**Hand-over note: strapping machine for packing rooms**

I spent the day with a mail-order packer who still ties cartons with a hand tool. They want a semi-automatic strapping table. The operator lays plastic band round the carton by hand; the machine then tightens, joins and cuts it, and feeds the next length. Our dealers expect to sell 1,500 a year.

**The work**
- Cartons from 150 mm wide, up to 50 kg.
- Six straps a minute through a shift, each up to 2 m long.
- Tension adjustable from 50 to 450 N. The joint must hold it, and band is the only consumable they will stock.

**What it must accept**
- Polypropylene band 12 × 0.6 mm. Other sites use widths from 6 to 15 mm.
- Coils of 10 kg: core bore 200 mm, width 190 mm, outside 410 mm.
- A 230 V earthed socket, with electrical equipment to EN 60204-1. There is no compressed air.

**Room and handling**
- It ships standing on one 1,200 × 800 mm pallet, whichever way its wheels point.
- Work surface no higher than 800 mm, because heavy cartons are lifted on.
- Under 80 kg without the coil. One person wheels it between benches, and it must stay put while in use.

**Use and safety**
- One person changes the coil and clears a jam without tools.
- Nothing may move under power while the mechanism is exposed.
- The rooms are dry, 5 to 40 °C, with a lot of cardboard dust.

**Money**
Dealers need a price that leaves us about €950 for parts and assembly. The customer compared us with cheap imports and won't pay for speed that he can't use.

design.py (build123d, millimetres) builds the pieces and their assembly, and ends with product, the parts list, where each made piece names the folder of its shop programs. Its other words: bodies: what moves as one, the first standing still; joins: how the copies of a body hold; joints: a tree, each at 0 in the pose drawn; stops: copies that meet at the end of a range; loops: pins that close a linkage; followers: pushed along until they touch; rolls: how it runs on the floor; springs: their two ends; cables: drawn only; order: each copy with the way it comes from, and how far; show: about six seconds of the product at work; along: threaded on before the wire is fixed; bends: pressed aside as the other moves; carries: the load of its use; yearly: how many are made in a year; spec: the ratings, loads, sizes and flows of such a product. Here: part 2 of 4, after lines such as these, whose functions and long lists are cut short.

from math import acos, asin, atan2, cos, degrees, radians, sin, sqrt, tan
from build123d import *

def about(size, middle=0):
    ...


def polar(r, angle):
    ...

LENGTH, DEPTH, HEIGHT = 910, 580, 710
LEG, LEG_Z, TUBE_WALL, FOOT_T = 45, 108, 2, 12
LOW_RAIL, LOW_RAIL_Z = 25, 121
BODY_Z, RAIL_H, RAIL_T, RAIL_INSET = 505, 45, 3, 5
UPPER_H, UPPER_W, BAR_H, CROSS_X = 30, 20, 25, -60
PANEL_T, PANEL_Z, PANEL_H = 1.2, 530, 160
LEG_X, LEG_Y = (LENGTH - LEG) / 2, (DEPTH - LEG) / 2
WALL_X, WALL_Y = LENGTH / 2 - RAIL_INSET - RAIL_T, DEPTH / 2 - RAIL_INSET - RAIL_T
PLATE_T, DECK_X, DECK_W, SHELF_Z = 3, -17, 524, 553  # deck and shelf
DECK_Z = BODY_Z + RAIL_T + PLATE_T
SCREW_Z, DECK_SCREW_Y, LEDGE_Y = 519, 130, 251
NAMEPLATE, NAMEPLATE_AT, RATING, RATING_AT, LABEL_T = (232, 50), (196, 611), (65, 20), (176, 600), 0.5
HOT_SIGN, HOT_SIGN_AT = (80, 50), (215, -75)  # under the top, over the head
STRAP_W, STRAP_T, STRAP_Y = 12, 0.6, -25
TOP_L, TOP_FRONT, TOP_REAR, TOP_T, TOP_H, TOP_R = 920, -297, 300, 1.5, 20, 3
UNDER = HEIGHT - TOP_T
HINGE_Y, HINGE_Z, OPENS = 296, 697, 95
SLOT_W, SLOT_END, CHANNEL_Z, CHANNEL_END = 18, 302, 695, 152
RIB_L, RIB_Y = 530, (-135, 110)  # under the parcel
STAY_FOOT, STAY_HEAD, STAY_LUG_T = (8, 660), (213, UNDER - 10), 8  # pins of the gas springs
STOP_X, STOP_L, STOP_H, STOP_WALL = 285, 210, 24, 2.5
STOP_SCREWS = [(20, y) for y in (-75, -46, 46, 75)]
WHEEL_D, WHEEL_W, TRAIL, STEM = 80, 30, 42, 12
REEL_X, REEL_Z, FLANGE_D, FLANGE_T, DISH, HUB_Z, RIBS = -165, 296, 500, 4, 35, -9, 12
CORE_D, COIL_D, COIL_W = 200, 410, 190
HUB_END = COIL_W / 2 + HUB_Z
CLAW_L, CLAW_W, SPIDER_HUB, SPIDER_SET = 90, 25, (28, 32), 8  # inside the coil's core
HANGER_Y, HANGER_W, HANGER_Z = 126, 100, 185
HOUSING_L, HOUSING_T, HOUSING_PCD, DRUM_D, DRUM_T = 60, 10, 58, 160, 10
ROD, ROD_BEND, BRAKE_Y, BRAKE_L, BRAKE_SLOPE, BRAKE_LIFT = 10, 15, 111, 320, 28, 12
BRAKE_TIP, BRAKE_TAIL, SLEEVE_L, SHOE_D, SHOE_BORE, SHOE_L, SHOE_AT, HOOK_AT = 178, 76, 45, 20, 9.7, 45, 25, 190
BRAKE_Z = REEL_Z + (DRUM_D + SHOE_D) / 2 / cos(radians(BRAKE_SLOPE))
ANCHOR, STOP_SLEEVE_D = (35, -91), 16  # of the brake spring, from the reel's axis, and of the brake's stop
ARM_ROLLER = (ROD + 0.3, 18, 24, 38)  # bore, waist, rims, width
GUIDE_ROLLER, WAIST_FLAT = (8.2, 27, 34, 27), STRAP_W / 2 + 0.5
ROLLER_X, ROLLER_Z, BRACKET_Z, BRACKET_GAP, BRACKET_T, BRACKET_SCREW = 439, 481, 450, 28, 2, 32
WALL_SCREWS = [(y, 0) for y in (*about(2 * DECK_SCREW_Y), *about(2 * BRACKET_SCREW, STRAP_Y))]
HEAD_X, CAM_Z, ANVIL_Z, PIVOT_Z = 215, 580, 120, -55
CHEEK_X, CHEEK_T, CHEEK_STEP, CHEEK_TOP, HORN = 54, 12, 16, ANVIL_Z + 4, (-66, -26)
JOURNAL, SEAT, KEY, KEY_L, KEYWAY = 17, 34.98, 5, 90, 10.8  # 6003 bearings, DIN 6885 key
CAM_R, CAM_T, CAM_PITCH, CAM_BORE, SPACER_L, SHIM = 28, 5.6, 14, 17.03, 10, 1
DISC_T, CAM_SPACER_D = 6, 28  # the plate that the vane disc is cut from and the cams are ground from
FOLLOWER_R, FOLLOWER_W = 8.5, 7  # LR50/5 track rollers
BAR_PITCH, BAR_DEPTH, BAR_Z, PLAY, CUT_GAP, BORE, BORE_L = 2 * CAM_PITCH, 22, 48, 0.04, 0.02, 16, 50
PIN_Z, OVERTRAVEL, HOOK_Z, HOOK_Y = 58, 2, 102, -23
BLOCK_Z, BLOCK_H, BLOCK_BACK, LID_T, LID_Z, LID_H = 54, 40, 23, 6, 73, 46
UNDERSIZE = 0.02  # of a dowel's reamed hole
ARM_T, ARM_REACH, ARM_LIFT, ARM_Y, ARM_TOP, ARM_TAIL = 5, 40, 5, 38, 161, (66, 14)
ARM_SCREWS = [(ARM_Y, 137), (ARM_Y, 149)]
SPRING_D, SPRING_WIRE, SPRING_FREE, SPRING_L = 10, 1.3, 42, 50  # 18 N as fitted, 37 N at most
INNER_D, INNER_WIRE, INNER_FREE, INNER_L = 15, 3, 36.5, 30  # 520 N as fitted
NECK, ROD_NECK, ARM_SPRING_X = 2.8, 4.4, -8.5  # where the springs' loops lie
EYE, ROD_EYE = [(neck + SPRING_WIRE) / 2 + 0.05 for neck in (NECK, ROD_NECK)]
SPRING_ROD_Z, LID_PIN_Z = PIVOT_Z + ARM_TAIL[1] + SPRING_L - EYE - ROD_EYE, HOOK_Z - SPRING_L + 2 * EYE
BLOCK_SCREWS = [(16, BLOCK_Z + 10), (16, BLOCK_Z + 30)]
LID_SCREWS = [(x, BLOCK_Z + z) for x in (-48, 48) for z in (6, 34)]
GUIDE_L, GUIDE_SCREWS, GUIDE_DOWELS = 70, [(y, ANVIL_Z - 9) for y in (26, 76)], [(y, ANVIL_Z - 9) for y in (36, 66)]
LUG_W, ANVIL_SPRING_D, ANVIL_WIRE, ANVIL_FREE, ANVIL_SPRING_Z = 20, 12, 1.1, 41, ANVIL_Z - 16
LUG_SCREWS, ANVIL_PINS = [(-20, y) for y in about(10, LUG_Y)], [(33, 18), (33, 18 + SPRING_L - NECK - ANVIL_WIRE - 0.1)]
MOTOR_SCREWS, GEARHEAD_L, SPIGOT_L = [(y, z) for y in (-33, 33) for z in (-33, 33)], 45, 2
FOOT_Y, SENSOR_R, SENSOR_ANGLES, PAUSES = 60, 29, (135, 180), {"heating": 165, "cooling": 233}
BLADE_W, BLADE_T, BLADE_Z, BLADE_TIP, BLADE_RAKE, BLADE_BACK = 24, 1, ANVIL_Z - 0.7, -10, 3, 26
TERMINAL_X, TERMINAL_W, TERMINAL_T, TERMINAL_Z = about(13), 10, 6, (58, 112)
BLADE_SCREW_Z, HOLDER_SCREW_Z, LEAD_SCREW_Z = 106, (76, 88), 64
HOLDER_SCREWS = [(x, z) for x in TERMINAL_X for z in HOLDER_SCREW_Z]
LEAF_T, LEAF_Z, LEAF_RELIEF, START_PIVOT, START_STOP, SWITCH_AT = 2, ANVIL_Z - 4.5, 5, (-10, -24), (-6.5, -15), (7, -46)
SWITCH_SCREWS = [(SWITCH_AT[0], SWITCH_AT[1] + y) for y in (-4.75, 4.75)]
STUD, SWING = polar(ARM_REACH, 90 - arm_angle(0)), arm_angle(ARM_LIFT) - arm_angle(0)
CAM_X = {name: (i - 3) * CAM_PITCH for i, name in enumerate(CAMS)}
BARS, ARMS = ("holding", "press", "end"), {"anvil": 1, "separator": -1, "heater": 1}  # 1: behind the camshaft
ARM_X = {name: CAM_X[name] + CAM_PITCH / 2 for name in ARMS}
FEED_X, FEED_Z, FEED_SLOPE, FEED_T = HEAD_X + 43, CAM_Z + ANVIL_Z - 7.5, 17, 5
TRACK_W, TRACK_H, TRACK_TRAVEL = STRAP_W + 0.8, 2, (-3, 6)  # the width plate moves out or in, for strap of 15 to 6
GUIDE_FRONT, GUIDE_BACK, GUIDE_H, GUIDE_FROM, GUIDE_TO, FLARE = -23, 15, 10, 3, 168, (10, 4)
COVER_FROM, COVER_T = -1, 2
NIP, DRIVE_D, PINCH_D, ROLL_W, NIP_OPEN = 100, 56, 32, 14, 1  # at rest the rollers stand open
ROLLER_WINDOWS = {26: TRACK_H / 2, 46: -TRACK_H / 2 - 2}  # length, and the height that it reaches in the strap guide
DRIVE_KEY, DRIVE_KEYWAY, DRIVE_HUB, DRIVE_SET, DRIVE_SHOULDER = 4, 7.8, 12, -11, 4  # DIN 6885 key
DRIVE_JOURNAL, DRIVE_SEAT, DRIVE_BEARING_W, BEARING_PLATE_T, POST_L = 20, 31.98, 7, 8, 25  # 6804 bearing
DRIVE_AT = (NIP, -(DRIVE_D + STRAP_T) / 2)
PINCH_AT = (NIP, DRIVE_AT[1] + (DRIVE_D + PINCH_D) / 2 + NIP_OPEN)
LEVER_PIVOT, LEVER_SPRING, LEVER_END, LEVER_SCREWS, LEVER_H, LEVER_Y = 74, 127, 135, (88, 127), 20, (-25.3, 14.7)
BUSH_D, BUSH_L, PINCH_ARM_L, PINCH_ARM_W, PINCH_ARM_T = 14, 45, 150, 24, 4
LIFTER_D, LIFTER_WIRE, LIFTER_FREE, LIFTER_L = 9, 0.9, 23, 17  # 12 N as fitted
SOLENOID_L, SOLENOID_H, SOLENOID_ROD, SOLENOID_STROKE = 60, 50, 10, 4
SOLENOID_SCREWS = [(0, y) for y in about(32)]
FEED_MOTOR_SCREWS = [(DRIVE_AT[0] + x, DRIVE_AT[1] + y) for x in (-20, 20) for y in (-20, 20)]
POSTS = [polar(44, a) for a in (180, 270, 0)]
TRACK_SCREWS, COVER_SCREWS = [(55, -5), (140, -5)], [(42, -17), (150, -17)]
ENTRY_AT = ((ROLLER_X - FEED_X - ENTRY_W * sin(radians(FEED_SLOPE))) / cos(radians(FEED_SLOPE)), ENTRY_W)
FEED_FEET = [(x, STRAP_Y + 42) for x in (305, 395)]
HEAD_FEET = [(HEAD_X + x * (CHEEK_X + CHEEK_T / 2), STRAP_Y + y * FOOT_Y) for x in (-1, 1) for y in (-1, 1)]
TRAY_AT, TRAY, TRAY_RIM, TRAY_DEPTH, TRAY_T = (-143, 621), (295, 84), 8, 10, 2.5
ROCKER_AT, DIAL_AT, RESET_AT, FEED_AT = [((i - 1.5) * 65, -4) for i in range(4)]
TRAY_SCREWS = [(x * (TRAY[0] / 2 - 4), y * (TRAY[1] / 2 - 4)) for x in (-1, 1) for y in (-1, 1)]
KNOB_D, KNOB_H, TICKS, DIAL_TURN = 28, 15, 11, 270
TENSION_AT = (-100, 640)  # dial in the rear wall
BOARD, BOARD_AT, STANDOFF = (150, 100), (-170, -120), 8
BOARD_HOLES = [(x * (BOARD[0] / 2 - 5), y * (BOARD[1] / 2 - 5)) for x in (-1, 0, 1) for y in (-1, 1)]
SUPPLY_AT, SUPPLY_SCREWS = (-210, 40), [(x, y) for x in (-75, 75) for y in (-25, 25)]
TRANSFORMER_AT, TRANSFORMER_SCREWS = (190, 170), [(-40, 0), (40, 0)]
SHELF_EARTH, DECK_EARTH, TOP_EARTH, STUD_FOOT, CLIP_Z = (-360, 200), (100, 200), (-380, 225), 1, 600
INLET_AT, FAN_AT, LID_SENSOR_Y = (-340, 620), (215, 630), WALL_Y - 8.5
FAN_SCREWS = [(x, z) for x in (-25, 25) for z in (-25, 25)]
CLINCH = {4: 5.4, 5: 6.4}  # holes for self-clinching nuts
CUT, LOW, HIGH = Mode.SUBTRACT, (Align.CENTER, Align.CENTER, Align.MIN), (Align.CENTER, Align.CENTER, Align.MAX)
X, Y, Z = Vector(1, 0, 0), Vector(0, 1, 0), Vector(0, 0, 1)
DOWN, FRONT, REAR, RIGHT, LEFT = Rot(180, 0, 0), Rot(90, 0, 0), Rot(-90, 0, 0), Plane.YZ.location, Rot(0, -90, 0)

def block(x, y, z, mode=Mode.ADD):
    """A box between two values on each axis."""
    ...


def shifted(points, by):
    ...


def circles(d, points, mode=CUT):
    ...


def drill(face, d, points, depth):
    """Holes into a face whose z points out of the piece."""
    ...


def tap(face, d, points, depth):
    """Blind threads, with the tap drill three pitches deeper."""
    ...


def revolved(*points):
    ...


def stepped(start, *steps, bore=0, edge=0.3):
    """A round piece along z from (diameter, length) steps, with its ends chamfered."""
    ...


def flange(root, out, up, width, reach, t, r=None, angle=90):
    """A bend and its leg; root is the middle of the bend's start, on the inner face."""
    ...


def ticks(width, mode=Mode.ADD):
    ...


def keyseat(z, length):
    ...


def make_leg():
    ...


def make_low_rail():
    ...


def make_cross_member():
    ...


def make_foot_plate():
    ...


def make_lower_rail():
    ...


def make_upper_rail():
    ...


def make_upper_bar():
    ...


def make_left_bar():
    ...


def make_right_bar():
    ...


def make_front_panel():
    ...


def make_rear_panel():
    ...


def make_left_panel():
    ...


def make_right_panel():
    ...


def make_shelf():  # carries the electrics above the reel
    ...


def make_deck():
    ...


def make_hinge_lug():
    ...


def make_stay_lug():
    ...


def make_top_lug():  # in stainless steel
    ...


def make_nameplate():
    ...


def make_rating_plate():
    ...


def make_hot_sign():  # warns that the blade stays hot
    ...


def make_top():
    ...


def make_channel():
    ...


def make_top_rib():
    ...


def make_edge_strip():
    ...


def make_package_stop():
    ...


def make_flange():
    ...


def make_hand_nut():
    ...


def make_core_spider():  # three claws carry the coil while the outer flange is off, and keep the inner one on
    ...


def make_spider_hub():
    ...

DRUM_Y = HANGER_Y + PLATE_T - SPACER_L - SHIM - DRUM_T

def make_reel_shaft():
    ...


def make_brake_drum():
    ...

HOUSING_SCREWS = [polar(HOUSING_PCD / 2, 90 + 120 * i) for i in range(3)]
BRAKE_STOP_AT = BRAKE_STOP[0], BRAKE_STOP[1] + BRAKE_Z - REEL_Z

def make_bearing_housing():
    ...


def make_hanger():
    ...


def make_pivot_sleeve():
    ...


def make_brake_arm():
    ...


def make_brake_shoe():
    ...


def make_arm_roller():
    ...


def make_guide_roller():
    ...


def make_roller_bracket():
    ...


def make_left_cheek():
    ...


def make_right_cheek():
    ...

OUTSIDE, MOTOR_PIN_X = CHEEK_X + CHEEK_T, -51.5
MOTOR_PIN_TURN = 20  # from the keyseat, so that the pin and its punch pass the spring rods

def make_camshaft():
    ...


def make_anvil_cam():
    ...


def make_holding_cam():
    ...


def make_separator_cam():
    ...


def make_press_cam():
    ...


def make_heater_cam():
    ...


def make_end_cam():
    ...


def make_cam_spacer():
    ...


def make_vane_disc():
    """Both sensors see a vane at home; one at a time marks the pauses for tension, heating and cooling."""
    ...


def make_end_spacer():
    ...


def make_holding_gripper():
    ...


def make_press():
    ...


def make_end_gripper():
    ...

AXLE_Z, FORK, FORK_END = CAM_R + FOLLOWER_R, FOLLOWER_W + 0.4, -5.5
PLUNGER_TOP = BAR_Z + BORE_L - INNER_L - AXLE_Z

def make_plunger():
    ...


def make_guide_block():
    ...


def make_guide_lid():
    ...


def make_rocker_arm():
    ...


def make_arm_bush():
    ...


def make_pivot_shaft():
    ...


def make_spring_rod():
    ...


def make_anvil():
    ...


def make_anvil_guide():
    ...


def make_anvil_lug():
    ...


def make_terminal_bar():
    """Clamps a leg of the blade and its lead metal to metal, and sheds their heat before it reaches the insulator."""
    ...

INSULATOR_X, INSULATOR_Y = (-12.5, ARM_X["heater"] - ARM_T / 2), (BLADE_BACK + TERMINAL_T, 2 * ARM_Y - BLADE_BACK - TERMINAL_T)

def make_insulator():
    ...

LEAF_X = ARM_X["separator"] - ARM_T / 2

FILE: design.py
def make_separator():
    """The taut strap lifts its left edge, so the bend that carries it ends in a round relief."""
    t, root, front, tab = LEAF_T, LEAF_X + LEAF_T, -57, -28
    leg = tab - LEAF_RELIEF - front
    with BuildPart() as p:
        with BuildSketch():
            Polygon((13, 8), (-13, 8), (-13, -14), (-15, -16), (-15, tab), (root, tab), (root, front), (13, front), align=None)
            circles(LEAF_RELIEF, [(root, tab - LEAF_RELIEF / 2)])
            circles(3, [START_PIVOT])
            circles(2, [START_STOP])
            circles(2.6, SWITCH_SCREWS)  # room to set the switch
        extrude(amount=t)
        add(flange((root, front + leg / 2, 0), -X, -Z, leg, 40, t))
        drill(Pos(LEAF_X, 0, PIVOT_Z - LEAF_Z) * RIGHT, 4.5, [(-y, z) for y, z in ARM_SCREWS], t)
    return p.part

def make_start_lever():
    t, tail = LEAF_T, SWITCH_AT[1] - START_PIVOT[1] + 2
    with BuildPart() as p:
        with BuildSketch():
            Circle(4.5)
            Rectangle(3, 30, align=(Align.CENTER, Align.MIN))
            Rectangle(5, 3 - tail, align=(Align.CENTER, Align.MAX))
            with Locations((0, tail)):
                Rectangle(4, 6, align=(Align.MIN, Align.CENTER))
            Circle(1.6, mode=CUT)
        extrude(amount=t)
        add(flange((4, tail, t), X, Z, 6, 5.5, t))
    return p.part


def extension_spring(d, wire, length):
    r = (d - wire) / 2
    with BuildPart() as p:
        with BuildSketch(Plane.XZ):
            with Locations((0, r), (0, length - r)):
                Circle(d / 2)
            with Locations((0, length / 2)):
                Rectangle(d - wire, length - 2 * r)
                Rectangle(2 * d, length, mode=Mode.INTERSECT)
            circles(d - 2 * wire, [(0, r), (0, length - r)])
        extrude(amount=wire / 2, both=True)
        add(stepped(2 * r, (d, length - 4 * r), edge=0))
        add(stepped(2 * r, (d - 2 * wire, length - 4 * r), edge=0), mode=CUT)
    return p.part


def make_return_spring():
    return extension_spring(SPRING_D, SPRING_WIRE, SPRING_L)


def make_anvil_spring():
    return extension_spring(ANVIL_SPRING_D, ANVIL_WIRE, SPRING_L)


def make_plunger_spring():
    return stepped(0, (INNER_D, INNER_L), bore=INNER_D - 2 * INNER_WIRE, edge=0)


# Feed unit
FEED = Pos(FEED_X, STRAP_Y, FEED_Z) * Rot(0, FEED_SLOPE, 0)
PINCH_ARM = FEED * Pos(LEVER_PIVOT, LEVER_Y[0], PINCH_AT[1]) * Rot(0, -FEED_SLOPE, 0) * FRONT
SOLENOID_AT = PINCH_ARM.position.X + PINCH_ARM_W / 2 + SOLENOID_ROD + SOLENOID_L / 2, PINCH_ARM.position.Y - PINCH_ARM_T / 2


def make_feed_plate():
    t, floor, right = FEED_T, DECK_Z - FEED_Z, WALL_X - PANEL_T - FEED_X - 1
    pad = HEAD_X + OUTSIDE - FEED_X  # bears on the right cheek and takes the strap's pull
    with BuildPart() as p:
        with BuildSketch(Plane.XZ):
            Polygon((30, floor + 2 * t), (160, floor + 2 * t), (right, -95), (right, -45), (90, 9), (pad, 9), (pad, -22), (30, -22), align=None)
        extrude(amount=-t)
        add(flange((95, t, floor + 2 * t), -Z, Y, 130, 36, t))
        drill(Pos(-FEED_X, -STRAP_Y - GUIDE_BACK, floor + t), 6.6, FEED_FEET, t)
        with Locations(Rot(0, FEED_SLOPE, 0)):
            drill(FRONT, 26, [DRIVE_AT], t)
            drill(FRONT, 8.2, [(LEVER_PIVOT, PINCH_AT[1])], t)
            drill(FRONT, 6, [ENTRY_AT], t)
            drill(FRONT, 5, shifted(POSTS, DRIVE_AT), t)
            drill(FRONT, 4.5, TRACK_SCREWS, t)
            with Locations(FRONT), Locations(*FEED_MOTOR_SCREWS):
                CounterSinkHole(2.75, 5.6, t, 90)
    return p.part


def make_bearing_plate():
    """Carries the drive roller's outer end."""
    r, top = POSTS[2][0] + 8, -DRIVE_AT[1] + TRACK_H / 2 - GUIDE_H - 0.5
    with BuildPart() as p:
        with BuildSketch():
            Polygon((r, top), (-r, top), (-r, -6), (-8, -r), (8, -r), (r, -6), align=None)
            fillet(vertices(), 4)
            Circle(14, mode=CUT)
            circles(5.5, POSTS)
        extrude(amount=BEARING_PLATE_T)
        drill(Pos(0, 0, BEARING_PLATE_T), DRIVE_SEAT, [(0, 0)], DRIVE_BEARING_W)
    return p.part


TRACK_WALL = [(GUIDE_FROM, TRACK_W / 2), (GUIDE_TO - FLARE[0], TRACK_W / 2), (GUIDE_TO, TRACK_W / 2 + FLARE[1])]


def make_strap_guide():
    """The track's floor and its fixed rear wall."""
    top = TRACK_H / 2
    with BuildPart() as p:
        block((GUIDE_FROM, GUIDE_TO), (GUIDE_FRONT, GUIDE_BACK), (top - GUIDE_H, -top))
        with BuildSketch():
            Polygon(*TRACK_WALL, (GUIDE_TO, GUIDE_BACK), (GUIDE_FROM, GUIDE_BACK), align=None)
        extrude(amount=top, both=True)
        for length, height in ROLLER_WINDOWS.items():
            with BuildSketch(Plane.XY.offset(height)), Locations((NIP, 0)):
                RectangleRounded(length, ROLL_W + 3, 3)
            extrude(amount=-GUIDE_H, mode=CUT)
        drill(Pos(0, 0, top), 4, COVER_SCREWS, GUIDE_H)
        tap(Pos(0, GUIDE_BACK) * REAR, 4, [(x, -z) for x, z in TRACK_SCREWS], 9)
    return p.part


def make_width_plate():
    """The track's front wall."""
    edge, back, notch = -TRACK_W / 2, GUIDE_FRONT - TRACK_TRAVEL[0], -ROLL_W / 2 - 1 - TRACK_TRAVEL[1]
    with BuildPart() as p:
        with BuildSketch():
            Polygon((GUIDE_FROM, back), (GUIDE_TO, back), *[(x, -y) for x, y in TRACK_WALL[:0:-1]],
                    (NIP + 22, edge), (NIP + 9, notch), (NIP - 9, notch), (NIP - 22, edge), (GUIDE_FROM, edge), align=None)
            with Locations(*shifted(COVER_SCREWS, (0, -sum(TRACK_TRAVEL) / 2))):
                RectangleRounded(14, 20, 2)
                SlotCenterToCenter(TRACK_TRAVEL[1] - TRACK_TRAVEL[0], 4.5, rotation=90, mode=CUT)
        extrude(amount=TRACK_H / 2, both=True)
    return p.part


def make_guide_cover():
    """Its nose hands the strap's tip on to the end gripper's ramp; its lip flares the track's mouth."""
    t, front, back = COVER_T, GUIDE_FRONT, GUIDE_BACK - 0.3
    with BuildPart() as p:
        block((COVER_FROM, GUIDE_TO), (front, back), (0, t))
        add(flange((GUIDE_TO, (front + back) / 2, t), X, Z, back - front, 12, t, angle=30))
        block(about(24, NIP), about(ROLL_W + 1), (0, t), CUT)
        drill(Pos(0, 0, t), 4.5, COVER_SCREWS, t)
    return p.part


def make_drive_roller():
    with BuildPart() as p:
        add(stepped(-ROLL_W / 2 - DRIVE_HUB, (22, DRIVE_HUB), (DRIVE_D, ROLL_W), (23, DRIVE_SHOULDER), (DRIVE_JOURNAL + 0.01, DRIVE_BEARING_W), bore=12))  # the rim is knurled
        block((0, DRIVE_KEYWAY), about(DRIVE_KEY + PLAY), about(DRIVE_D), CUT)
        drill(Pos(0, -11, DRIVE_SET) * FRONT, 5, [(0, 0)], 11)
    return p.part


LIFTER_SEAT = TRACK_H / 2 + COVER_T + LIFTER_L - PINCH_AT[1]


def make_pinch_lever():
    front, width = Pos(0, LEVER_Y[0]) * FRONT, LEVER_Y[1] - LEVER_Y[0]
    with BuildPart() as p:
        block((LEVER_PIVOT - 10, LEVER_END), LEVER_Y, about(LEVER_H))
        with BuildSketch(), Locations((NIP, 0)):
            RectangleRounded(PINCH_D + 3, ROLL_W + 1, 3.5)
        extrude(amount=LEVER_H, both=True, mode=CUT)
        drill(Pos(0, 0, -LEVER_H / 2) * DOWN, LIFTER_D + 0.5, [(LEVER_SPRING, 0)], LEVER_H / 2 + LIFTER_SEAT)
        drill(front, BUSH_D + 0.1, [(LEVER_PIVOT, 0)], width)
        drill(front, 10 - UNDERSIZE, [(NIP, 0)], width)
        tap(front, 5, [(x, 0) for x in LEVER_SCREWS], 13)
    return p.part

def make_pinch_arm():
    """Hangs plumb from the lever's pivot; the solenoid pushes its foot."""
    with BuildPart() as p:
        with BuildSketch():
            SlotCenterPoint((0, -PINCH_ARM_L / 2 - 2), (0, 0), PINCH_ARM_W)
            with Locations(Rot(0, 0, -FEED_SLOPE)):
                SlotCenterPoint(((LEVER_SCREWS[1] - LEVER_PIVOT) / 2, 0), (0, 0), PINCH_ARM_W)
                Circle(BUSH_D / 2 + 0.25, mode=CUT)
                circles(5.3, [(x - LEVER_PIVOT, 0) for x in LEVER_SCREWS])
        extrude(amount=PINCH_ARM_T)
    return p.part


def make_pinch_spring():
    return stepped(0, (LIFTER_D, LIFTER_L), bore=LIFTER_D - 2 * LIFTER_WIRE, edge=0)

# Controls
def make_control_panel():
    t, (w, h) = TRAY_T, (size - 2 * TRAY_RIM for size in TRAY)
    with BuildPart() as p:
        with BuildSketch():
            RectangleRounded(*TRAY, 2)
        extrude(amount=t)
        with BuildSketch():
            RectangleRounded(w + 2, h + 2, 4)
        extrude(amount=-TRAY_DEPTH, taper=3)
        with BuildSketch(Plane.XY.offset(t)):
            RectangleRounded(w + 2 - 2 * t, h + 2 - 2 * t, 2)
        extrude(amount=-TRAY_DEPTH, taper=3, mode=CUT)
        with BuildSketch(Plane.XY.offset(t - TRAY_DEPTH)):
            with Locations(ROCKER_AT):
                Rectangle(19.2, 25.2)
            circles(22.3, [RESET_AT, FEED_AT], Mode.ADD)  # IEC 60947 buttons
            circles(7.2, [DIAL_AT], Mode.ADD)
        extrude(amount=-t, mode=CUT)
        with BuildSketch(Plane.XY.offset(t - TRAY_DEPTH)), Locations(DIAL_AT):
            ticks(1.2)
        extrude(amount=-0.5, mode=CUT)
        drill(Pos(0, 0, t), 3.2, TRAY_SCREWS, t)
    return p.part


def make_knob():  # its bore takes a 6 mm split knurled spindle
    r, h = KNOB_D / 2, KNOB_H
    with BuildPart() as p:
        add(revolved((0, h - 2), (2.96, h - 2), (2.96, 7), (4.8, 7), (5, h - 2), (r - 4.5, h - 2), (r - 4, 0), (r, 0), (r, 2), (r - 2, 2), (r - 2.5, h), (0, h)))
        with Locations((0, 0, 2)), PolarLocations(r - 2.4, 18):
            Cone(1, 0.7, h - 3, align=LOW)
        block(about(1.2), (3, r - 3.5), (h - 0.5, h), CUT)
    return p.part


def make_board():
    with BuildPart() as p:
        with BuildSketch():
            Rectangle(*BOARD)
            circles(3.2, BOARD_HOLES)
        extrude(amount=1.6)
    return p.part


# Bought parts
def screw(d, length, head, height):
    return stepped(-length, (d, length), (head, height))


def cap_screw(d, length):
    return screw(d, length, {4: 7, 5: 8.5, 6: 10, 8: 13}[d], d)


def pan_screw(d, length):
    return screw(d, length, 2 * d, 0.78 * d)


def button_screw(d, length):
    return screw(d, length, 1.9 * d, 0.55 * d)


def nut(d, flats, height):
    with BuildPart() as p:
        with BuildSketch():
            RegularPolygon(flats / 2, 6, major_radius=False)
            Circle(d / 2, mode=CUT)
        extrude(amount=height)
    return p.part


def ring(bore, d, length):
    return stepped(0, (d, length), bore=bore, edge=0)


def pin(d, length):
    return stepped(0, (d, length))


def anchor_pin(length):
    """Stands along z, with the middle of its neck at the origin."""
    return stepped(3 - length, (4, length - 3.8), (NECK, 1.6), (4, 2.2))


def shoulder_screw():
    with BuildPart() as p:
        add(stepped(-11, (6, 11), (7.97, 30), (13, 5.5)))
        add(Pos(0, 0, 32) * nut(1, 4, 4), mode=CUT)
    return p.part


def collar():
    with BuildPart() as p:
        add(stepped(0, (20, 10), bore=ROD))
        drill(Pos(10, 0, 5) * RIGHT, 5, [(0, 0)], 10)
    return p.part


def dome_nut():
    with BuildPart() as p:
        add(nut(6, 10, 4.8))
        Cylinder(4.75, 7.25, align=LOW)
        with Locations((0, 0, 7.25)):
            Sphere(4.75)
        drill(DOWN, 6, [(0, 0)], 7.2)
    return p.part


def caster_stem():
    with BuildPart() as p:
        add(nut(STEM, 32, 7).moved(Pos(0, 0, -7)))
        add(stepped(-16, (20, 9), (STEM, 27)))
    return p.part


def caster_fork():
    axle = (-TRAIL, WHEEL_D / 2 - LEG_Z)
    with BuildPart() as p:
        with BuildSketch(Plane.XZ):
            Polygon((-TRAIL - 14, -19), (-TRAIL - 14, axle[1] - 11), (-TRAIL + 12, axle[1] - 11), (16, -27), (16, -19), align=None)
            fillet(vertices().filter_by(lambda v: v.X < -10), 6)
        extrude(amount=WHEEL_W / 2 + 5, both=True)
        block((-70, 30), about(WHEEL_W + 5), (-LEG_Z, -22), CUT)
        add(stepped(-28, (56, 20), edge=0))
        fillet(p.edges().filter_by(GeomType.CIRCLE).filter_by(lambda e: abs(e.radius - 28) < 0.01).group_by(Axis.Z)[-1], 8)
        drill(Pos(0, 0, -8), 20.2, [(0, 0)], 8)
        with Locations(Pos(axle[0], 0, axle[1]) * FRONT):
            Cylinder(4, WHEEL_W + 17)
            for side in (-1, 1):
                with Locations((0, 0, side * (WHEEL_W / 2 + 10))):
                    Cylinder(7, 4)
    return p.part


def caster_wheel():
    with BuildPart() as p:
        Cylinder(WHEEL_D / 2, WHEEL_W)
        fillet(p.edges().filter_by(GeomType.CIRCLE), 5)
        add(stepped(-WHEEL_W / 2 - 2.3, (18, WHEEL_W + 4.6)))
        Hole(4.1)
    return p.part


def caster_pedal():
    with BuildPart() as p:
        with BuildSketch():
            Circle(13)
            Polygon((-38, 4), (0, -8), (38, 4), (38, 11), (-38, 11), align=None)
            Circle(4.1, mode=CUT)
        extrude(amount=2.5)
        for side in (-1, 1):
            block((side * 18, side * 38), (8.5, 11), (0, 15))
    return p.part


def seal_motor():
    with BuildPart() as p:
        with BuildSketch():
            RectangleRounded(80, 80, 6)
            circles(5.5, MOTOR_SCREWS)
        extrude(amount=-GEARHEAD_L)
        add(stepped(-140, (62, 140 - GEARHEAD_L), edge=1))
        add(ring(30, SEAT - 0.02, SPIGOT_L))
        drill(Pos(), 30, [(0, 0)], 1)
        drill(Pos(), 10.1, [(0, 0)], 10)
    return p.part


def solenoid():
    with BuildPart() as p:
        Box(SOLENOID_L, SOLENOID_H, SOLENOID_H, align=LOW)
        drill(Pos(0, 0, SOLENOID_H / 2) * LEFT * Pos(0, 0, SOLENOID_L / 2), 8.1, [(0, 0)], 40)
        drill(DOWN, 5, SOLENOID_SCREWS, 8)
    return p.part


def feed_motor():
    with BuildPart() as p:
        add(stepped(-190, (76, 125), (72, 65), edge=1))
        drill(Pos(), 5, shifted(FEED_MOTOR_SCREWS, (-DRIVE_AT[0], -DRIVE_AT[1])), 12)
        drill(Pos(), 12.1, [(0, 0)], 10)
    return p.part


def seal_motor_shaft():
    with BuildPart() as p:
        add(stepped(-10, (9.98, 30)))
        drill(Pos(5, 0, OUTSIDE + MOTOR_PIN_X) * RIGHT, 4, [(0, 0)], 10)
    return p.part


def feed_motor_shaft():
    with BuildPart() as p:
        add(stepped(-10, (11.98, 50)))
        with BuildSketch(Plane.YZ.offset(3.5)), Locations((0, 27)):
            SlotOverall(22, DRIVE_KEY, rotation=90)
        extrude(amount=DRIVE_KEY)
    return p.part


def clinch_nut(d):
    return stepped(-0.9, (CLINCH[d], 0.9), (CLINCH[d] + 2.4, 2), bore=d, edge=0)


def stay_half(body, eye):
    with BuildPart() as p:
        add(body)
        with Locations(Pos(0, 0, eye) * RIGHT):
            Cylinder(8, 9.5)
            Cylinder(4.1, 20, mode=CUT)
    return p.part


def gas_spring_rod():
    return stay_half(stepped(6, (6, STAY_L + STAY_STROKE - 161), (11.8, 5), edge=0), 0)


def gas_spring_tube():
    mouth, foot = STAY_L - 165, STAY_L - 15
    return stay_half(revolved((3.05, mouth), (7.5, mouth), (7.5, foot), (4, foot), (4, STAY_L - 6), (0, STAY_L - 6), (0, foot - 3), (6, foot - 3),
                              (6, mouth + 10), (3.05, mouth + 10)), STAY_L)


def cable_clip():
    with BuildPart() as p:
        Box(19, 19, 2, align=LOW)
        Box(6, 11, 13.5, align=LOW)
        drill(Pos(3, 0, 8) * RIGHT, 7, [(0, 0)], 6)
    return p.part


def sensor():
    return stepped(-30, (8, 30))


def microswitch():
    with BuildPart() as p:
        block((-7.5, 2.5), about(20), (0, 6.4))
        block((-7.5, -3.5), about(2.2, 2), (1.7, 5.7), CUT)
        drill(Pos(-SWITCH_AT[0], -SWITCH_AT[1], 6.4), 2.3, SWITCH_SCREWS, 6.4)
        for y in (-8, 8):
            block((2.5, 6), about(0.6, y), (2, 4.4))
    return p.part


def rocker_body():
    with BuildPart() as p:
        Box(22, 29, 2, align=LOW)
        Box(19, 25, 18, align=HIGH)
        block(about(15.4), about(21.4), (-8, 2), CUT)
        for side in (-1, 1):
            block(about(6.3), about(0.8, 6 * side), (-26, -18))
            block(about(8), (12 * side, 13 * side), (-TRAY_T - 2, -TRAY_T))
    return p.part


def rocker_key():
    with BuildPart() as p:
        with BuildSketch(Plane.YZ):
            Polygon((-10, 3), (-8, -3), (8, -3), (9, 7.5), (0, 4.5), align=None)
        extrude(amount=7.6, both=True)
    return p.part


def button_body():
    with BuildPart() as p:
        Box(33, 32, 6, align=LOW)
        add(stepped(-36, (22, 36), (26, 9)))
        drill(Pos(0, 0, 9), 21.2, [(0, 0)], 9)
        for x in (-5, 5):
            block(about(0.8, x), about(4.8), (-42, -36))
    return p.part


def potentiometer():
    with BuildPart() as p:
        add(stepped(-TRAY_T - 9, (17, 9), (7, TRAY_T + 4)))
        drill(Pos(0, 0, 4), 6.1, [(0, 0)], 8)
        for x in (-5, 0, 5):
            block(about(2, x), (-14, -5), (-TRAY_T - 3, -TRAY_T - 2.4))
    return p.part


def spindle():
    with BuildPart() as p:
        add(stepped(-4, (6, 9), edge=0))
        with BuildSketch(Plane.XY.offset(5)):
            Polygon(*[polar(3 - 0.25 * (i % 2), 10 * i) for i in range(36)], align=None)
            Rectangle(1, 7, mode=CUT)
        extrude(amount=KNOB_H - 6)
    return p.part


def power_supply():
    with BuildPart() as p:
        Box(215, 115, 30, align=LOW)
        block((-107.5, -92), about(100), (16, 30), CUT)
        drill(DOWN, 4, SUPPLY_SCREWS, 6)
    return p.part


def transformer():
    with BuildPart() as p:
        Box(94, 44, 2, align=LOW)
        Box(66, 30, 57, align=LOW)
        block(about(44), about(62), (12, 46), CUT)
        drill(Pos(0, 0, 2), 4.5, TRANSFORMER_SCREWS, 2)
    return p.part


def inlet():
    with BuildPart() as p:
        Box(31, 35, 2.5, align=LOW)
        Box(27.2, 31.2, 20, align=HIGH)
        block(about(24), (-13, 3), (-14, 2.5), CUT)
        for side in (-1, 1):
            block(about(8), (15 * side, 16.1 * side), (-PANEL_T - 2, -PANEL_T))
        for x in (-8, 0, 8):
            block(about(0.8, x), about(4.8), (-28, -20))
    return p.part


def fan():
    with BuildPart() as p:
        with BuildSketch():
            RectangleRounded(60, 60, 4)
            Circle(28, mode=CUT)
            Circle(12)
            Rectangle(58, 3)
            Rectangle(3, 58)
            circles(4.3, FAN_SCREWS)
        extrude(amount=15)
    return p.part


# Places
def spot(place, x=0, y=0, z=0):
    return (place * Pos(x, y, z)).position


def hung(a, b, pins, eye):
    """An extension spring from a toward b, its loops across the pins' direction."""
    along = (b - a).normalized()
    return Plane(a - along * eye, x_dir=pins.cross(along), z_dir=along).location


CORNERS = [(-1, -1), (1, -1), (-1, 1), (1, 1)]
CASTERS = [Pos(x * LEG_X, y * LEG_Y, LEG_Z) for x, y in CORNERS]
WHEELS = [c * Pos(-TRAIL, 0, WHEEL_D / 2 - LEG_Z) * FRONT for c in CASTERS]
ENDS = [Pos(-WALL_X - RAIL_T, 0) * RIGHT, Pos(WALL_X, 0) * RIGHT]
HINGES = [Pos(x * LENGTH / 2, HINGE_Y, HINGE_Z) * Rot(0, x * 90, 0) for x in (-1, 1)]
STAY_X, STAY_RUN = WALL_X - PANEL_T - STAY_LUG_T, Vector(0, *STAY_HEAD) - Vector(0, *STAY_FOOT)
STAY_OPEN = spot(Pos(0, HINGE_Y, HINGE_Z) * Rot(-OPENS, 0, 0), 0, STAY_HEAD[0] - HINGE_Y, STAY_HEAD[1] - HINGE_Z) - Vector(0, *STAY_FOOT)
STAY_L, STAY_STROKE = STAY_RUN.length, STAY_OPEN.length - STAY_RUN.length
STAYS = [Plane((x * (STAY_X - 5), *STAY_FOOT), x_dir=X, z_dir=STAY_RUN).location for x in (-1, 1)]
STAY_PINS = [Plane((x * STAY_X, *point), x_dir=along, z_dir=-X * x).location for point, along in ((STAY_FOOT, Z), (STAY_HEAD, Y)) for x in (-1, 1)]
REEL = Pos(REEL_X, STRAP_Y, REEL_Z) * FRONT
HANGER = Pos(REEL_X, HANGER_Y, REEL_Z) * FRONT
HOUSING = Pos(REEL_X, HANGER_Y + PLATE_T, REEL_Z) * Rot(0, 180, 0) * REAR
REEL_BEARINGS = [HOUSING, HOUSING * Pos(0, 0, HOUSING_L - 10)]
SPIDER = REEL * Pos(0, 0, DISH - COIL_W / 2 + CLAW_L + 0.2)
HUB = SPIDER * Pos(0, 0, 4 - SPIDER_HUB[1])
BRAKE = Pos(REEL_X, BRAKE_Y, BRAKE_Z) * Rot(0, BRAKE_SLOPE, 0)
DANCER = BRAKE * Pos(BRAKE_L, STRAP_Y - BRAKE_Y) * FRONT
COLLARS = [DANCER * Pos(0, 0, ARM_ROLLER[3] / 2 + 0.5), Pos(REEL_X, HANGER_Y + PLATE_T + SLEEVE_L + 0.3, BRAKE_Z) * REAR]
LOWER, ENTRY = Pos(ROLLER_X, STRAP_Y, ROLLER_Z) * FRONT, FEED * FRONT * Pos(*ENTRY_AT)
PEGS = [HANGER * Pos(*point) for point in (ANCHOR, BRAKE_STOP_AT)]
HOOK, PEG = BRAKE * Pos(HOOK_AT, -12) * FRONT, PEGS[0] * Pos(0, 0, HANGER_Y - BRAKE_Y + 12)
BRAKE_SPRING, BRAKE_SPRING_L = hung(spot(PEG), spot(HOOK), Y, 3.55), round((spot(HOOK) - spot(PEG)).length + 5.5, 1)
HEAD = Pos(HEAD_X, STRAP_Y, CAM_Z)
SHAFT = HEAD * RIGHT
COUPLING = SHAFT * Rot(0, 0, MOTOR_PIN_TURN)
CAM_AT = {name: SHAFT * Pos(0, 0, x - (DISC_T - CAM_T) / 2) for name, x in CAM_X.items()}  # stacked against the shaft's shoulder
CAM_BEARINGS = [SHAFT * Pos(0, 0, SPIGOT_L - OUTSIDE), SHAFT * Pos(0, 0, OUTSIDE - 10)]
BAR_AT = [HEAD * Pos(CAM_X[name], 0) for name in BARS]
ARM_AT = [HEAD * Pos(ARM_X[name], 0, PIVOT_Z) * Rot(-SWING * (name == "heater"), 0, 0) for name in ARMS]
STUDS = [arm * Pos(0, side * STUD[0], STUD[1]) * RIGHT for arm, side in zip(ARM_AT, ARMS.values())]
FOLLOWERS = [b * Pos(-FOLLOWER_W / 2, 0, AXLE_Z) * RIGHT for b in BAR_AT] + [s * Pos(0, 0, -(CAM_PITCH + FOLLOWER_W) / 2) for s in STUDS]
HEATER = ARM_AT[2] * Pos(-ARM_X["heater"], 0, -PIVOT_Z)
CONTACTS = [HEATER * Pos(x, y, z) * face for y, z, face in ((BLADE_BACK - BLADE_T, BLADE_SCREW_Z, FRONT), (INSULATOR_Y[0], LEAD_SCREW_Z, REAR)) for x in TERMINAL_X]
LEAF = HEAD * Pos(0, 0, LEAF_Z + LEAF_T)
SENSORS = [SHAFT * Pos(*polar(SENSOR_R, a), KEY_L / 2 + 1.2) * DOWN for a in SENSOR_ANGLES] + [Pos(0, -LID_SENSOR_Y, UNDER - 0.5)]
BAR_SPRINGS = [b * Pos(0, HOOK_Y, LID_PIN_Z - EYE) for b in BAR_AT]
TAILS = [arm * Pos(ARM_SPRING_X, side * ARM_TAIL[0], ARM_TAIL[1]) * LEFT for arm, side in zip(ARM_AT, ARMS.values())]
ROD_NECKS = [spot(HEAD, ARM_X[name] + ARM_SPRING_X, side * ARM_TAIL[0], SPRING_ROD_Z) for name, side in ARMS.items()]
ARM_SPRINGS = [hung(spot(tail), neck, X, EYE) for tail, neck in zip(TAILS, ROD_NECKS)]
HEATER_SPRING_L = round((ROD_NECKS[2] - spot(TAILS[2])).length + EYE + ROD_EYE, 1)
ANVIL_ANCHORS = [HEAD * Pos(*point, ANVIL_SPRING_Z) * turn for point, turn in zip(ANVIL_PINS, (Pos(), DOWN))]
ANVIL_SPRING = hung(*map(spot, ANVIL_ANCHORS), Z, (NECK + ANVIL_WIRE + 0.1) / 2)
PLATE = FEED * Pos(0, GUIDE_BACK) * FRONT
LEVER = FEED * Pos(0, 0, PINCH_AT[1])
DRIVE, PINCH = FEED * FRONT * Pos(*DRIVE_AT), FEED * FRONT * Pos(*PINCH_AT, -ROLL_W / 2)
POST_FEET, DRIVE_BEARING = PLATE * Pos(*DRIVE_AT), DRIVE * Pos(0, 0, ROLL_W / 2 + DRIVE_SHOULDER)
PIVOT, SOLENOID = PLATE * Pos(LEVER_PIVOT, PINCH_AT[1]), Pos(*SOLENOID_AT, DECK_Z)
PUSHER = SOLENOID * Pos(-SOLENOID_L / 2 - SOLENOID_ROD, 0, SOLENOID_H / 2) * RIGHT
PINCH_SPRING = FEED * Pos(LEVER_SPRING, 0, TRACK_H / 2 + COVER_T)
AXLES = [LOWER * Pos(0, 0, -BRACKET_GAP / 2), PLATE * Pos(*ENTRY_AT)]
PANEL = Pos(TRAY_AT[0], -WALL_Y, TRAY_AT[1]) * FRONT

ROCKER, DIAL, *BUTTONS = [PANEL * Pos(*at, TRAY_T - TRAY_DEPTH) for at in (ROCKER_AT, DIAL_AT, RESET_AT, FEED_AT)]
TENSION = Pos(TENSION_AT[0], WALL_Y, TENSION_AT[1]) * Rot(0, 0, 180) * FRONT
DIALS = [DIAL, TENSION * Pos(0, 0, TRAY_T - PANEL_T)]
PCB, SUPPLY = Pos(*BOARD_AT, SHELF_Z + STANDOFF - PLATE_T), Pos(*SUPPLY_AT, SHELF_Z)
TRANSFORMER, EARTHS = Pos(*TRANSFORMER_AT, DECK_Z), [Pos(*SHELF_EARTH, SHELF_Z), Pos(*DECK_EARTH, DECK_Z), Pos(*TOP_EARTH, UNDER - STUD_FOOT) * DOWN]
CLIPS = [Pos(PANEL_T - WALL_X, y, CLIP_Z) * RIGHT for y in (150, -150)] + [Pos(x, WALL_Y - PANEL_T, CLIP_Z) * FRONT for x in (-200, 100)]

INLET, FAN = Pos(INLET_AT[0], WALL_Y, INLET_AT[1]) * REAR, Pos(FAN_AT[0], WALL_Y - PANEL_T, FAN_AT[1]) * FRONT


def make_brake_spring():
    return extension_spring(10, 1, BRAKE_SPRING_L)


def make_heater_spring():  # the return spring, drawn out by its cam
    return extension_spring(SPRING_D, SPRING_WIRE, HEATER_SPRING_L)


def strap():
    """From the coil round the three rollers to the end gripper; a negative radius turns clockwise."""
    wheels = [(spot(place), (d + STRAP_T * d / abs(d)) / 2) for place, d in
              ((REEL, -COIL_D), (DANCER, ARM_ROLLER[1]), (LOWER, GUIDE_ROLLER[1]), (ENTRY, GUIDE_ROLLER[1]))]
    runs = []
    for (a, ra), (b, rb) in zip(wheels, wheels[1:]):
        heading = degrees(atan2(b.Z - a.Z, b.X - a.X) - asin((rb - ra) / (b - a).length))
        runs.append([Vector(c.X, c.Z) + Vector(polar(r, heading - 90)) for c, r in ((a, ra), (b, rb))])
    runs.append([Vector(v.X, v.Z) for v in (spot(FEED, ENTRY_AT[0]), spot(FEED, 1))])
    with BuildPart() as p:
        with BuildSketch(Plane.XZ):
            with BuildLine():
                for a, b in runs:
                    Line(a, b)
                for (a, b), (c, _) in zip(runs, runs[1:]):
                    TangentArc(b, c, tangent=b - a)
            trace(line_width=STRAP_T)
        extrude(amount=STRAP_W / 2, both=True)
    return p.part


def at(places, piece):
    return [place * piece for place in places]


def on(face, points, piece):
    return [face * Pos(*point) * piece for point in points]


if __name__ == "__main__":
    assembly = Compound(children=[
        *on(Pos(0, 0, (UNDER + LEG_Z) / 2), [(x * LEG_X, y * LEG_Y) for x, y in CORNERS], make_leg()),  # Leg
        *at(CASTERS, make_foot_plate()),  # Foot plate
        *at([Pos(x * (WALL_X + RAIL_T - LOW_RAIL / 2), 0, LOW_RAIL_Z) * FRONT for x in (-1, 1)], make_low_rail()),  # Low rail
        *at([Rot(0, 0, a) * Pos(0, -WALL_Y - RAIL_T, BODY_Z) for a in (0, 180)], make_lower_rail()),  # Lower rail
        *at([Rot(0, 0, a) * Pos(0, WALL_Y + RAIL_T, UNDER) * DOWN for a in (180, 0)], make_upper_rail()),  # Upper rail
        *at([end * Pos(0, CHANNEL_Z - BAR_H / 2) for end in ENDS], make_upper_bar()),  # Upper bar
        ENDS[0] * Pos(0, BODY_Z) * make_left_bar(),  # Left bar-1
        ENDS[1] * Pos(0, BODY_Z) * make_right_bar(),  # Right bar-1
        Pos(CROSS_X, 0, CHANNEL_Z - BAR_H / 2) * FRONT * make_cross_member(),  # Cross member-1
        Pos(0, PANEL_T - WALL_Y, PANEL_Z) * FRONT * make_front_panel(),  # Front panel-1
        Pos(0, WALL_Y, PANEL_Z) * FRONT * make_rear_panel(),  # Rear panel-1
        ENDS[0] * Pos(0, PANEL_Z, RAIL_T) * make_left_panel(),  # Left panel-1
        ENDS[1] * Pos(0, PANEL_Z, -PANEL_T) * make_right_panel(),  # Right panel-1
        Pos(0, 0, SHELF_Z) * make_shelf(),  # Shelf-1
        HANGER * make_hanger(),  # Hanger-1
        Pos(REEL_X, HANGER_Y + PLATE_T, BRAKE_Z) * REAR * make_pivot_sleeve(),  # Pivot sleeve-1
        *at([Pos(x * (LENGTH + RAIL_T) / 2, HINGE_Y, HINGE_Z) * RIGHT for x in (-1, 1)], make_hinge_lug()),  # Hinge lug
        Pos(NAMEPLATE_AT[0], -WALL_Y, NAMEPLATE_AT[1]) * FRONT * make_nameplate(),  # Nameplate-1
        ENDS[1] * Pos(*RATING_AT) * make_rating_plate(),  # Rating plate-1
        Pos(0, 0, DECK_Z) * make_deck(),  # Deck-1
        *on(ENDS[1] * Pos(0, SCREW_Z, RAIL_T), WALL_SCREWS, pan_screw(4, 8)),  # Wall screw
        *[Pos(WALL_X - t, y, SCREW_Z) * LEFT * clinch_nut(4) for (y, _), t in zip(WALL_SCREWS, (PLATE_T, PLATE_T, BRACKET_T, BRACKET_T))],  # Wall nut
        *at([Pos(0, y, BODY_Z) * DOWN for y in about(2 * LEDGE_Y)], clinch_nut(5)),  # Deck nut
        *on(Pos(0, 0, DECK_Z), [(0, -LEDGE_Y), (0, LEDGE_Y)], ring(5.3, 15, 2)),  # Deck washer
        *on(Pos(0, 0, DECK_Z + 2), [(0, -LEDGE_Y), (0, LEDGE_Y)], cap_screw(5, 10)),  # Deck screw
        *at(CASTERS, caster_stem()),  # Caster stem
        *at(CASTERS, caster_fork()),  # Caster fork
        *at(WHEELS, caster_wheel()),  # Caster wheel
        *at([w * Pos(0, 0, WHEEL_W / 2 + 5.2) * Rot(0, 0, -15) for w in WHEELS[:2]], caster_pedal()),  # Caster pedal

        Pos(0, 0, UNDER) * make_top(),  # Top-1
        Pos((CHANNEL_END - LENGTH / 2) / 2, STRAP_Y, CHANNEL_Z) * make_channel(),  # Channel-1
        Pos(0, TOP_FRONT, HEIGHT - TOP_H) * make_edge_strip(),  # Edge strip-1
        Pos(*HOT_SIGN_AT, UNDER) * DOWN * make_hot_sign(),  # Hot sign-1
        Pos(STOP_X, STRAP_Y, HEIGHT) * make_package_stop(),  # Package stop-1
        *on(Pos(STOP_X, STRAP_Y, UNDER) * DOWN, STOP_SCREWS, pan_screw(4.2, 13)),  # Stop screw
        *on(Pos(LENGTH / 2 - RIB_L / 2, 0, CHANNEL_Z), [(0, y) for y in RIB_Y], make_top_rib()),  # Top rib
        *at(STAY_PINS[:2], make_stay_lug()),  # Stay lug
        *at(STAY_PINS[2:], make_top_lug()),  # Top lug
        *at(STAY_PINS, ring(6.2, 8, 10)),  # Stay bush
        *at([place * Pos(0, 0, 10) for place in STAY_PINS], cap_screw(6, 16)),  # Stay screw
        *at(STAYS, gas_spring_rod()),  # Gas spring rod
        *at(STAYS, gas_spring_tube()),  # Gas spring tube
        *at([h * DOWN for h in HINGES], screw(6, 12, 10.5, 3.3)),  # Hinge screw
        *at([h * Pos(0, 0, RAIL_T) for h in HINGES], ring(6.2, 8, 2.5)),  # Hinge bush
        *at([h * Pos(0, 0, RAIL_T + 2.5) for h in HINGES], dome_nut()),  # Dome nut

        HOUSING * make_bearing_housing(),  # Bearing housing-1
        *on(HANGER, HOUSING_SCREWS, cap_screw(5, 12)),  # Housing screw
        *at(REEL_BEARINGS + CAM_BEARINGS, ring(23.3, 35, 10)),  # Bearing outer
        *at(REEL_BEARINGS + CAM_BEARINGS, ring(JOURNAL, 22.8, 10)),  # Bearing inner
        *at([HOUSING * Pos(0, 0, HOUSING_L), SHAFT * Pos(0, 0, OUTSIDE)], ring(12, 23, 1.3)),  # Shaft clip
        *at([HOUSING * Pos(0, 0, -SPACER_L), SHAFT * Pos(0, 0, KEY_L / 2 + SHIM)], make_end_spacer()),  # End spacer
        *at([HOUSING * Pos(0, 0, -SPACER_L - SHIM), SHAFT * Pos(0, 0, KEY_L / 2)], ring(JOURNAL + 0.1, 24, SHIM)),  # Shim pack
        REEL * make_reel_shaft(),  # Reel shaft-1
        REEL * Pos(0, 0, STRAP_Y - DRUM_Y - DRUM_T) * make_brake_drum(),  # Brake drum-1
        REEL * keyseat(STRAP_Y - DRUM_Y - DRUM_T / 2, DRUM_T),  # Drum key-1
        REEL * Pos(-12, 0, 3 - HUB_END) * RIGHT * pin(5, 24),  # Drive pin-1
        *at([REEL * turn * Pos(0, 0, COIL_W / 2) for turn in (DOWN, Pos())], make_flange()),  # Flange
        SPIDER * make_core_spider(),  # Core spider-1
        HUB * make_spider_hub(),  # Spider hub-1
        REEL * Pos(0, 0, -COIL_W / 2) * ring(CORE_D, COIL_D, COIL_W),  # Strap coil-1
        Pos(0, STRAP_Y) * strap(),  # Strap-1
        REEL * Pos(0, 0, HUB_END) * make_hand_nut(),  # Hand nut-1
        BRAKE * make_brake_arm(),  # Brake arm-1
        BRAKE * Pos(SHOE_AT, 0) * RIGHT * make_brake_shoe(),  # Brake shoe-1
        BRAKE_SPRING * make_brake_spring(),  # Brake spring-1
        HOOK * anchor_pin(20),  # Brake pin-1
        PEG * Pos(0, 0, 1) * cap_screw(6, 40),  # Spring peg-1
        PEGS[1] * ring(6.4, STOP_SLEEVE_D, 20),  # Stop sleeve-1
        PEGS[1] * Pos(0, 0, 20) * cap_screw(6, 30),  # Brake peg-1
        *at([peg * Pos(0, 0, -PLATE_T) * DOWN for peg in PEGS], nut(6, 10, 5.2)),  # Peg nut
        DANCER * make_arm_roller(),  # Arm roller-1
        *at(COLLARS, collar()),  # Collar
        *at([*at(COLLARS, Pos(10, 0, 5) * RIGHT), DRIVE * Pos(0, -11, DRIVE_SET) * FRONT, HUB * Pos(0, JOURNAL / 2 + 5, SPIDER_SET) * REAR], stepped(-5, (5, 5))),  # Set screw
        DANCER * Pos(0, 0, -ARM_ROLLER[3] / 2 - 0.9) * ring(ROD - 0.3, 18, 0.4),  # Push-on washer-1
        Pos(WALL_X, STRAP_Y, BRACKET_Z) * make_roller_bracket(),  # Roller bracket-1
        *at([LOWER, ENTRY], make_guide_roller()),  # Guide roller
        *at(AXLES, shoulder_screw()),  # Shoulder screw
        *at([axle * Pos(0, 0, -t) * DOWN for axle, t in zip(AXLES, (BRACKET_T, FEED_T))], nut(6, 10, 5.2)),  # Axle nut

        SHAFT * Pos(0, 0, -CHEEK_X - CHEEK_T / 2) * make_left_cheek(),  # Left cheek-1
        SHAFT * Pos(0, 0, CHEEK_X + CHEEK_T / 2) * make_right_cheek(),  # Right cheek-1
        *on(Pos(0, 0, DECK_Z - PLATE_T), HEAD_FEET, cap_screw(6, 16).moved(DOWN)),  # Head screw
        SHAFT * Pos(0, 0, -OUTSIDE) * seal_motor(),  # Seal motor-1
        COUPLING * Pos(0, 0, -OUTSIDE) * seal_motor_shaft(),  # Seal motor shaft-1
        COUPLING * Pos(-11, 0, MOTOR_PIN_X) * RIGHT * pin(4, 22),  # Motor pin-1
        *on(SHAFT * Pos(0, 0, -OUTSIDE - GEARHEAD_L) * DOWN, MOTOR_SCREWS, cap_screw(5, 55)),  # Seal motor screw
        SHAFT * make_camshaft(),  # Camshaft-1
        SHAFT * keyseat(0, KEY_L),  # Cam key-1
        CAM_AT["anvil"] * make_anvil_cam(),  # Anvil cam-1
        CAM_AT["holding"] * make_holding_cam(),  # Holding cam-1
        CAM_AT["separator"] * make_separator_cam(),  # Separator cam-1
        CAM_AT["press"] * make_press_cam(),  # Press cam-1
        CAM_AT["heater"] * make_heater_cam(),  # Heater cam-1
        CAM_AT["end"] * make_end_cam(),  # End cam-1
        *at([place * Pos(0, 0, CAM_T / 2) for place in CAM_AT.values()], make_cam_spacer()),  # Cam spacer
        SHAFT * Pos(0, 0, KEY_L / 2 - DISC_T) * make_vane_disc(),  # Vane disc-1
        *at(SENSORS, sensor()),  # Sensor
        *at([s * Pos(0, 0, KEY_L / 2 + 1.2 - OUTSIDE - 4) for s in SENSORS[:2]] + [SENSORS[2] * Pos(0, 0, 0.5 - RAIL_T - 4)], nut(8, 13, 4)),  # Sensor nut
        HEAD * Pos(0, 0, BLOCK_Z) * make_guide_block(),  # Guide block-1
        *[HEAD * Pos(x * OUTSIDE, y, z) * Rot(0, x * 90, 0) * cap_screw(5, 20) for x in (-1, 1) for y, z in BLOCK_SCREWS + GUIDE_SCREWS],  # Cheek screw
        *[HEAD * Pos(x * OUTSIDE, y, z) * Rot(0, -x * 90, 0) * pin(5, 20) for x in (-1, 1) for y, z in GUIDE_DOWELS],  # Guide dowel
        HEAD * Pos(0, -BAR_DEPTH / 2, LID_Z) * FRONT * make_guide_lid(),  # Guide lid-1
        *on(HEAD * Pos(0, -BAR_DEPTH / 2 - LID_T) * FRONT, LID_SCREWS, cap_screw(5, 16)),  # Lid screw
        BAR_AT[0] * Pos(0, 0, BAR_Z) * make_holding_gripper(),  # Holding gripper-1
        BAR_AT[1] * Pos(0, 0, BAR_Z) * make_press(),  # Press-1
        BAR_AT[2] * Pos(0, 0, BAR_Z) * make_end_gripper(),  # End gripper-1
        *at([b * Pos(0, 0, AXLE_Z) for b in BAR_AT], make_plunger()),  # Plunger
        *at([b * Pos(0, 0, AXLE_Z + PLUNGER_TOP) for b in BAR_AT], make_plunger_spring()),  # Plunger spring
        *at([b * Pos(0, 10, PIN_Z) * FRONT for b in BAR_AT], pin(4, 20)),  # Cross pin
        *at([b * Pos(0, HOOK_Y, HOOK_Z) * FRONT for b in BAR_AT], anchor_pin(25)),  # Bar pin
        *at([b * Pos(0, HOOK_Y, LID_PIN_Z) * FRONT for b in BAR_AT], anchor_pin(14)),  # Lid pin

        *at(TAILS, anchor_pin(14)),  # Arm pin
        *at([b * Pos(-7, 0, AXLE_Z) * RIGHT for b in BAR_AT] + [ARM_AT[0] * Pos(-ARM_T / 2, ARM_Y, ARM_TOP) * RIGHT], pin(5, 14)),  # Dowel
        *at(FOLLOWERS, ring(5, 8.5, FOLLOWER_W)),  # Follower inner
        *at(FOLLOWERS, ring(9, 2 * FOLLOWER_R, FOLLOWER_W)),  # Follower outer
        *at(BAR_SPRINGS + ARM_SPRINGS[:2], make_return_spring()),  # Return spring
        ARM_SPRINGS[2] * make_heater_spring(),  # Heater spring-1
        *at([arm * Rot(0, 0, 90 - 90 * side) * RIGHT for arm, side in zip(ARM_AT, ARMS.values())], make_rocker_arm()),  # Rocker arm
        *at([arm * RIGHT for arm in ARM_AT], make_arm_bush()),  # Arm bush
        *at([f * Pos(0, 0, FOLLOWER_W) for f in FOLLOWERS[3:]], ring(5.2, 8, 1)),  # Follower spacer
        *at([f * DOWN for f in FOLLOWERS[3:]], cap_screw(5, 12)),  # Follower screw

        SHAFT * Pos(0, PIVOT_Z) * make_pivot_shaft(),  # Pivot shaft-1
        *on(SHAFT, [(y * ARM_TAIL[0], SPRING_ROD_Z) for y in (-1, 1)], make_spring_rod()),  # Spring rod
        HEAD * Pos(0, 0, ANVIL_Z) * make_anvil(),  # Anvil-1
        HEAD * Pos(0, 0, ANVIL_Z) * make_anvil_lug(),  # Anvil lug-1
        *at(ANVIL_ANCHORS, anchor_pin(25)),  # Anvil pin
        ANVIL_SPRING * make_anvil_spring(),  # Anvil spring-1
        *on(HEAD * Pos(0, 0, ANVIL_Z - BRACKET_T), LUG_SCREWS, button_screw(4, 6).moved(DOWN)),  # Lug screw
        *at([HEAD * Pos(x * CHEEK_X, CHEEK_STEP + GUIDE_L / 2, ANVIL_Z) * Rot(0, 0, 90 + 90 * x) * RIGHT for x in (-1, 1)], make_anvil_guide()),  # Anvil guide
        HEATER * make_insulator(),  # Insulator-1
        *on(HEATER * Pos(INSULATOR_X[0], 0, PIVOT_Z) * RIGHT, ARM_SCREWS, cap_screw(4, 35).moved(DOWN)),  # Insulator screw
        *on(HEATER, [(x, BLADE_BACK) for x in TERMINAL_X], make_terminal_bar()),  # Terminal bar
        *[HEATER * Pos(x, INSULATOR_Y[1], z) * REAR * cap_screw(4, 16) for x, z in HOLDER_SCREWS],  # Holder screw
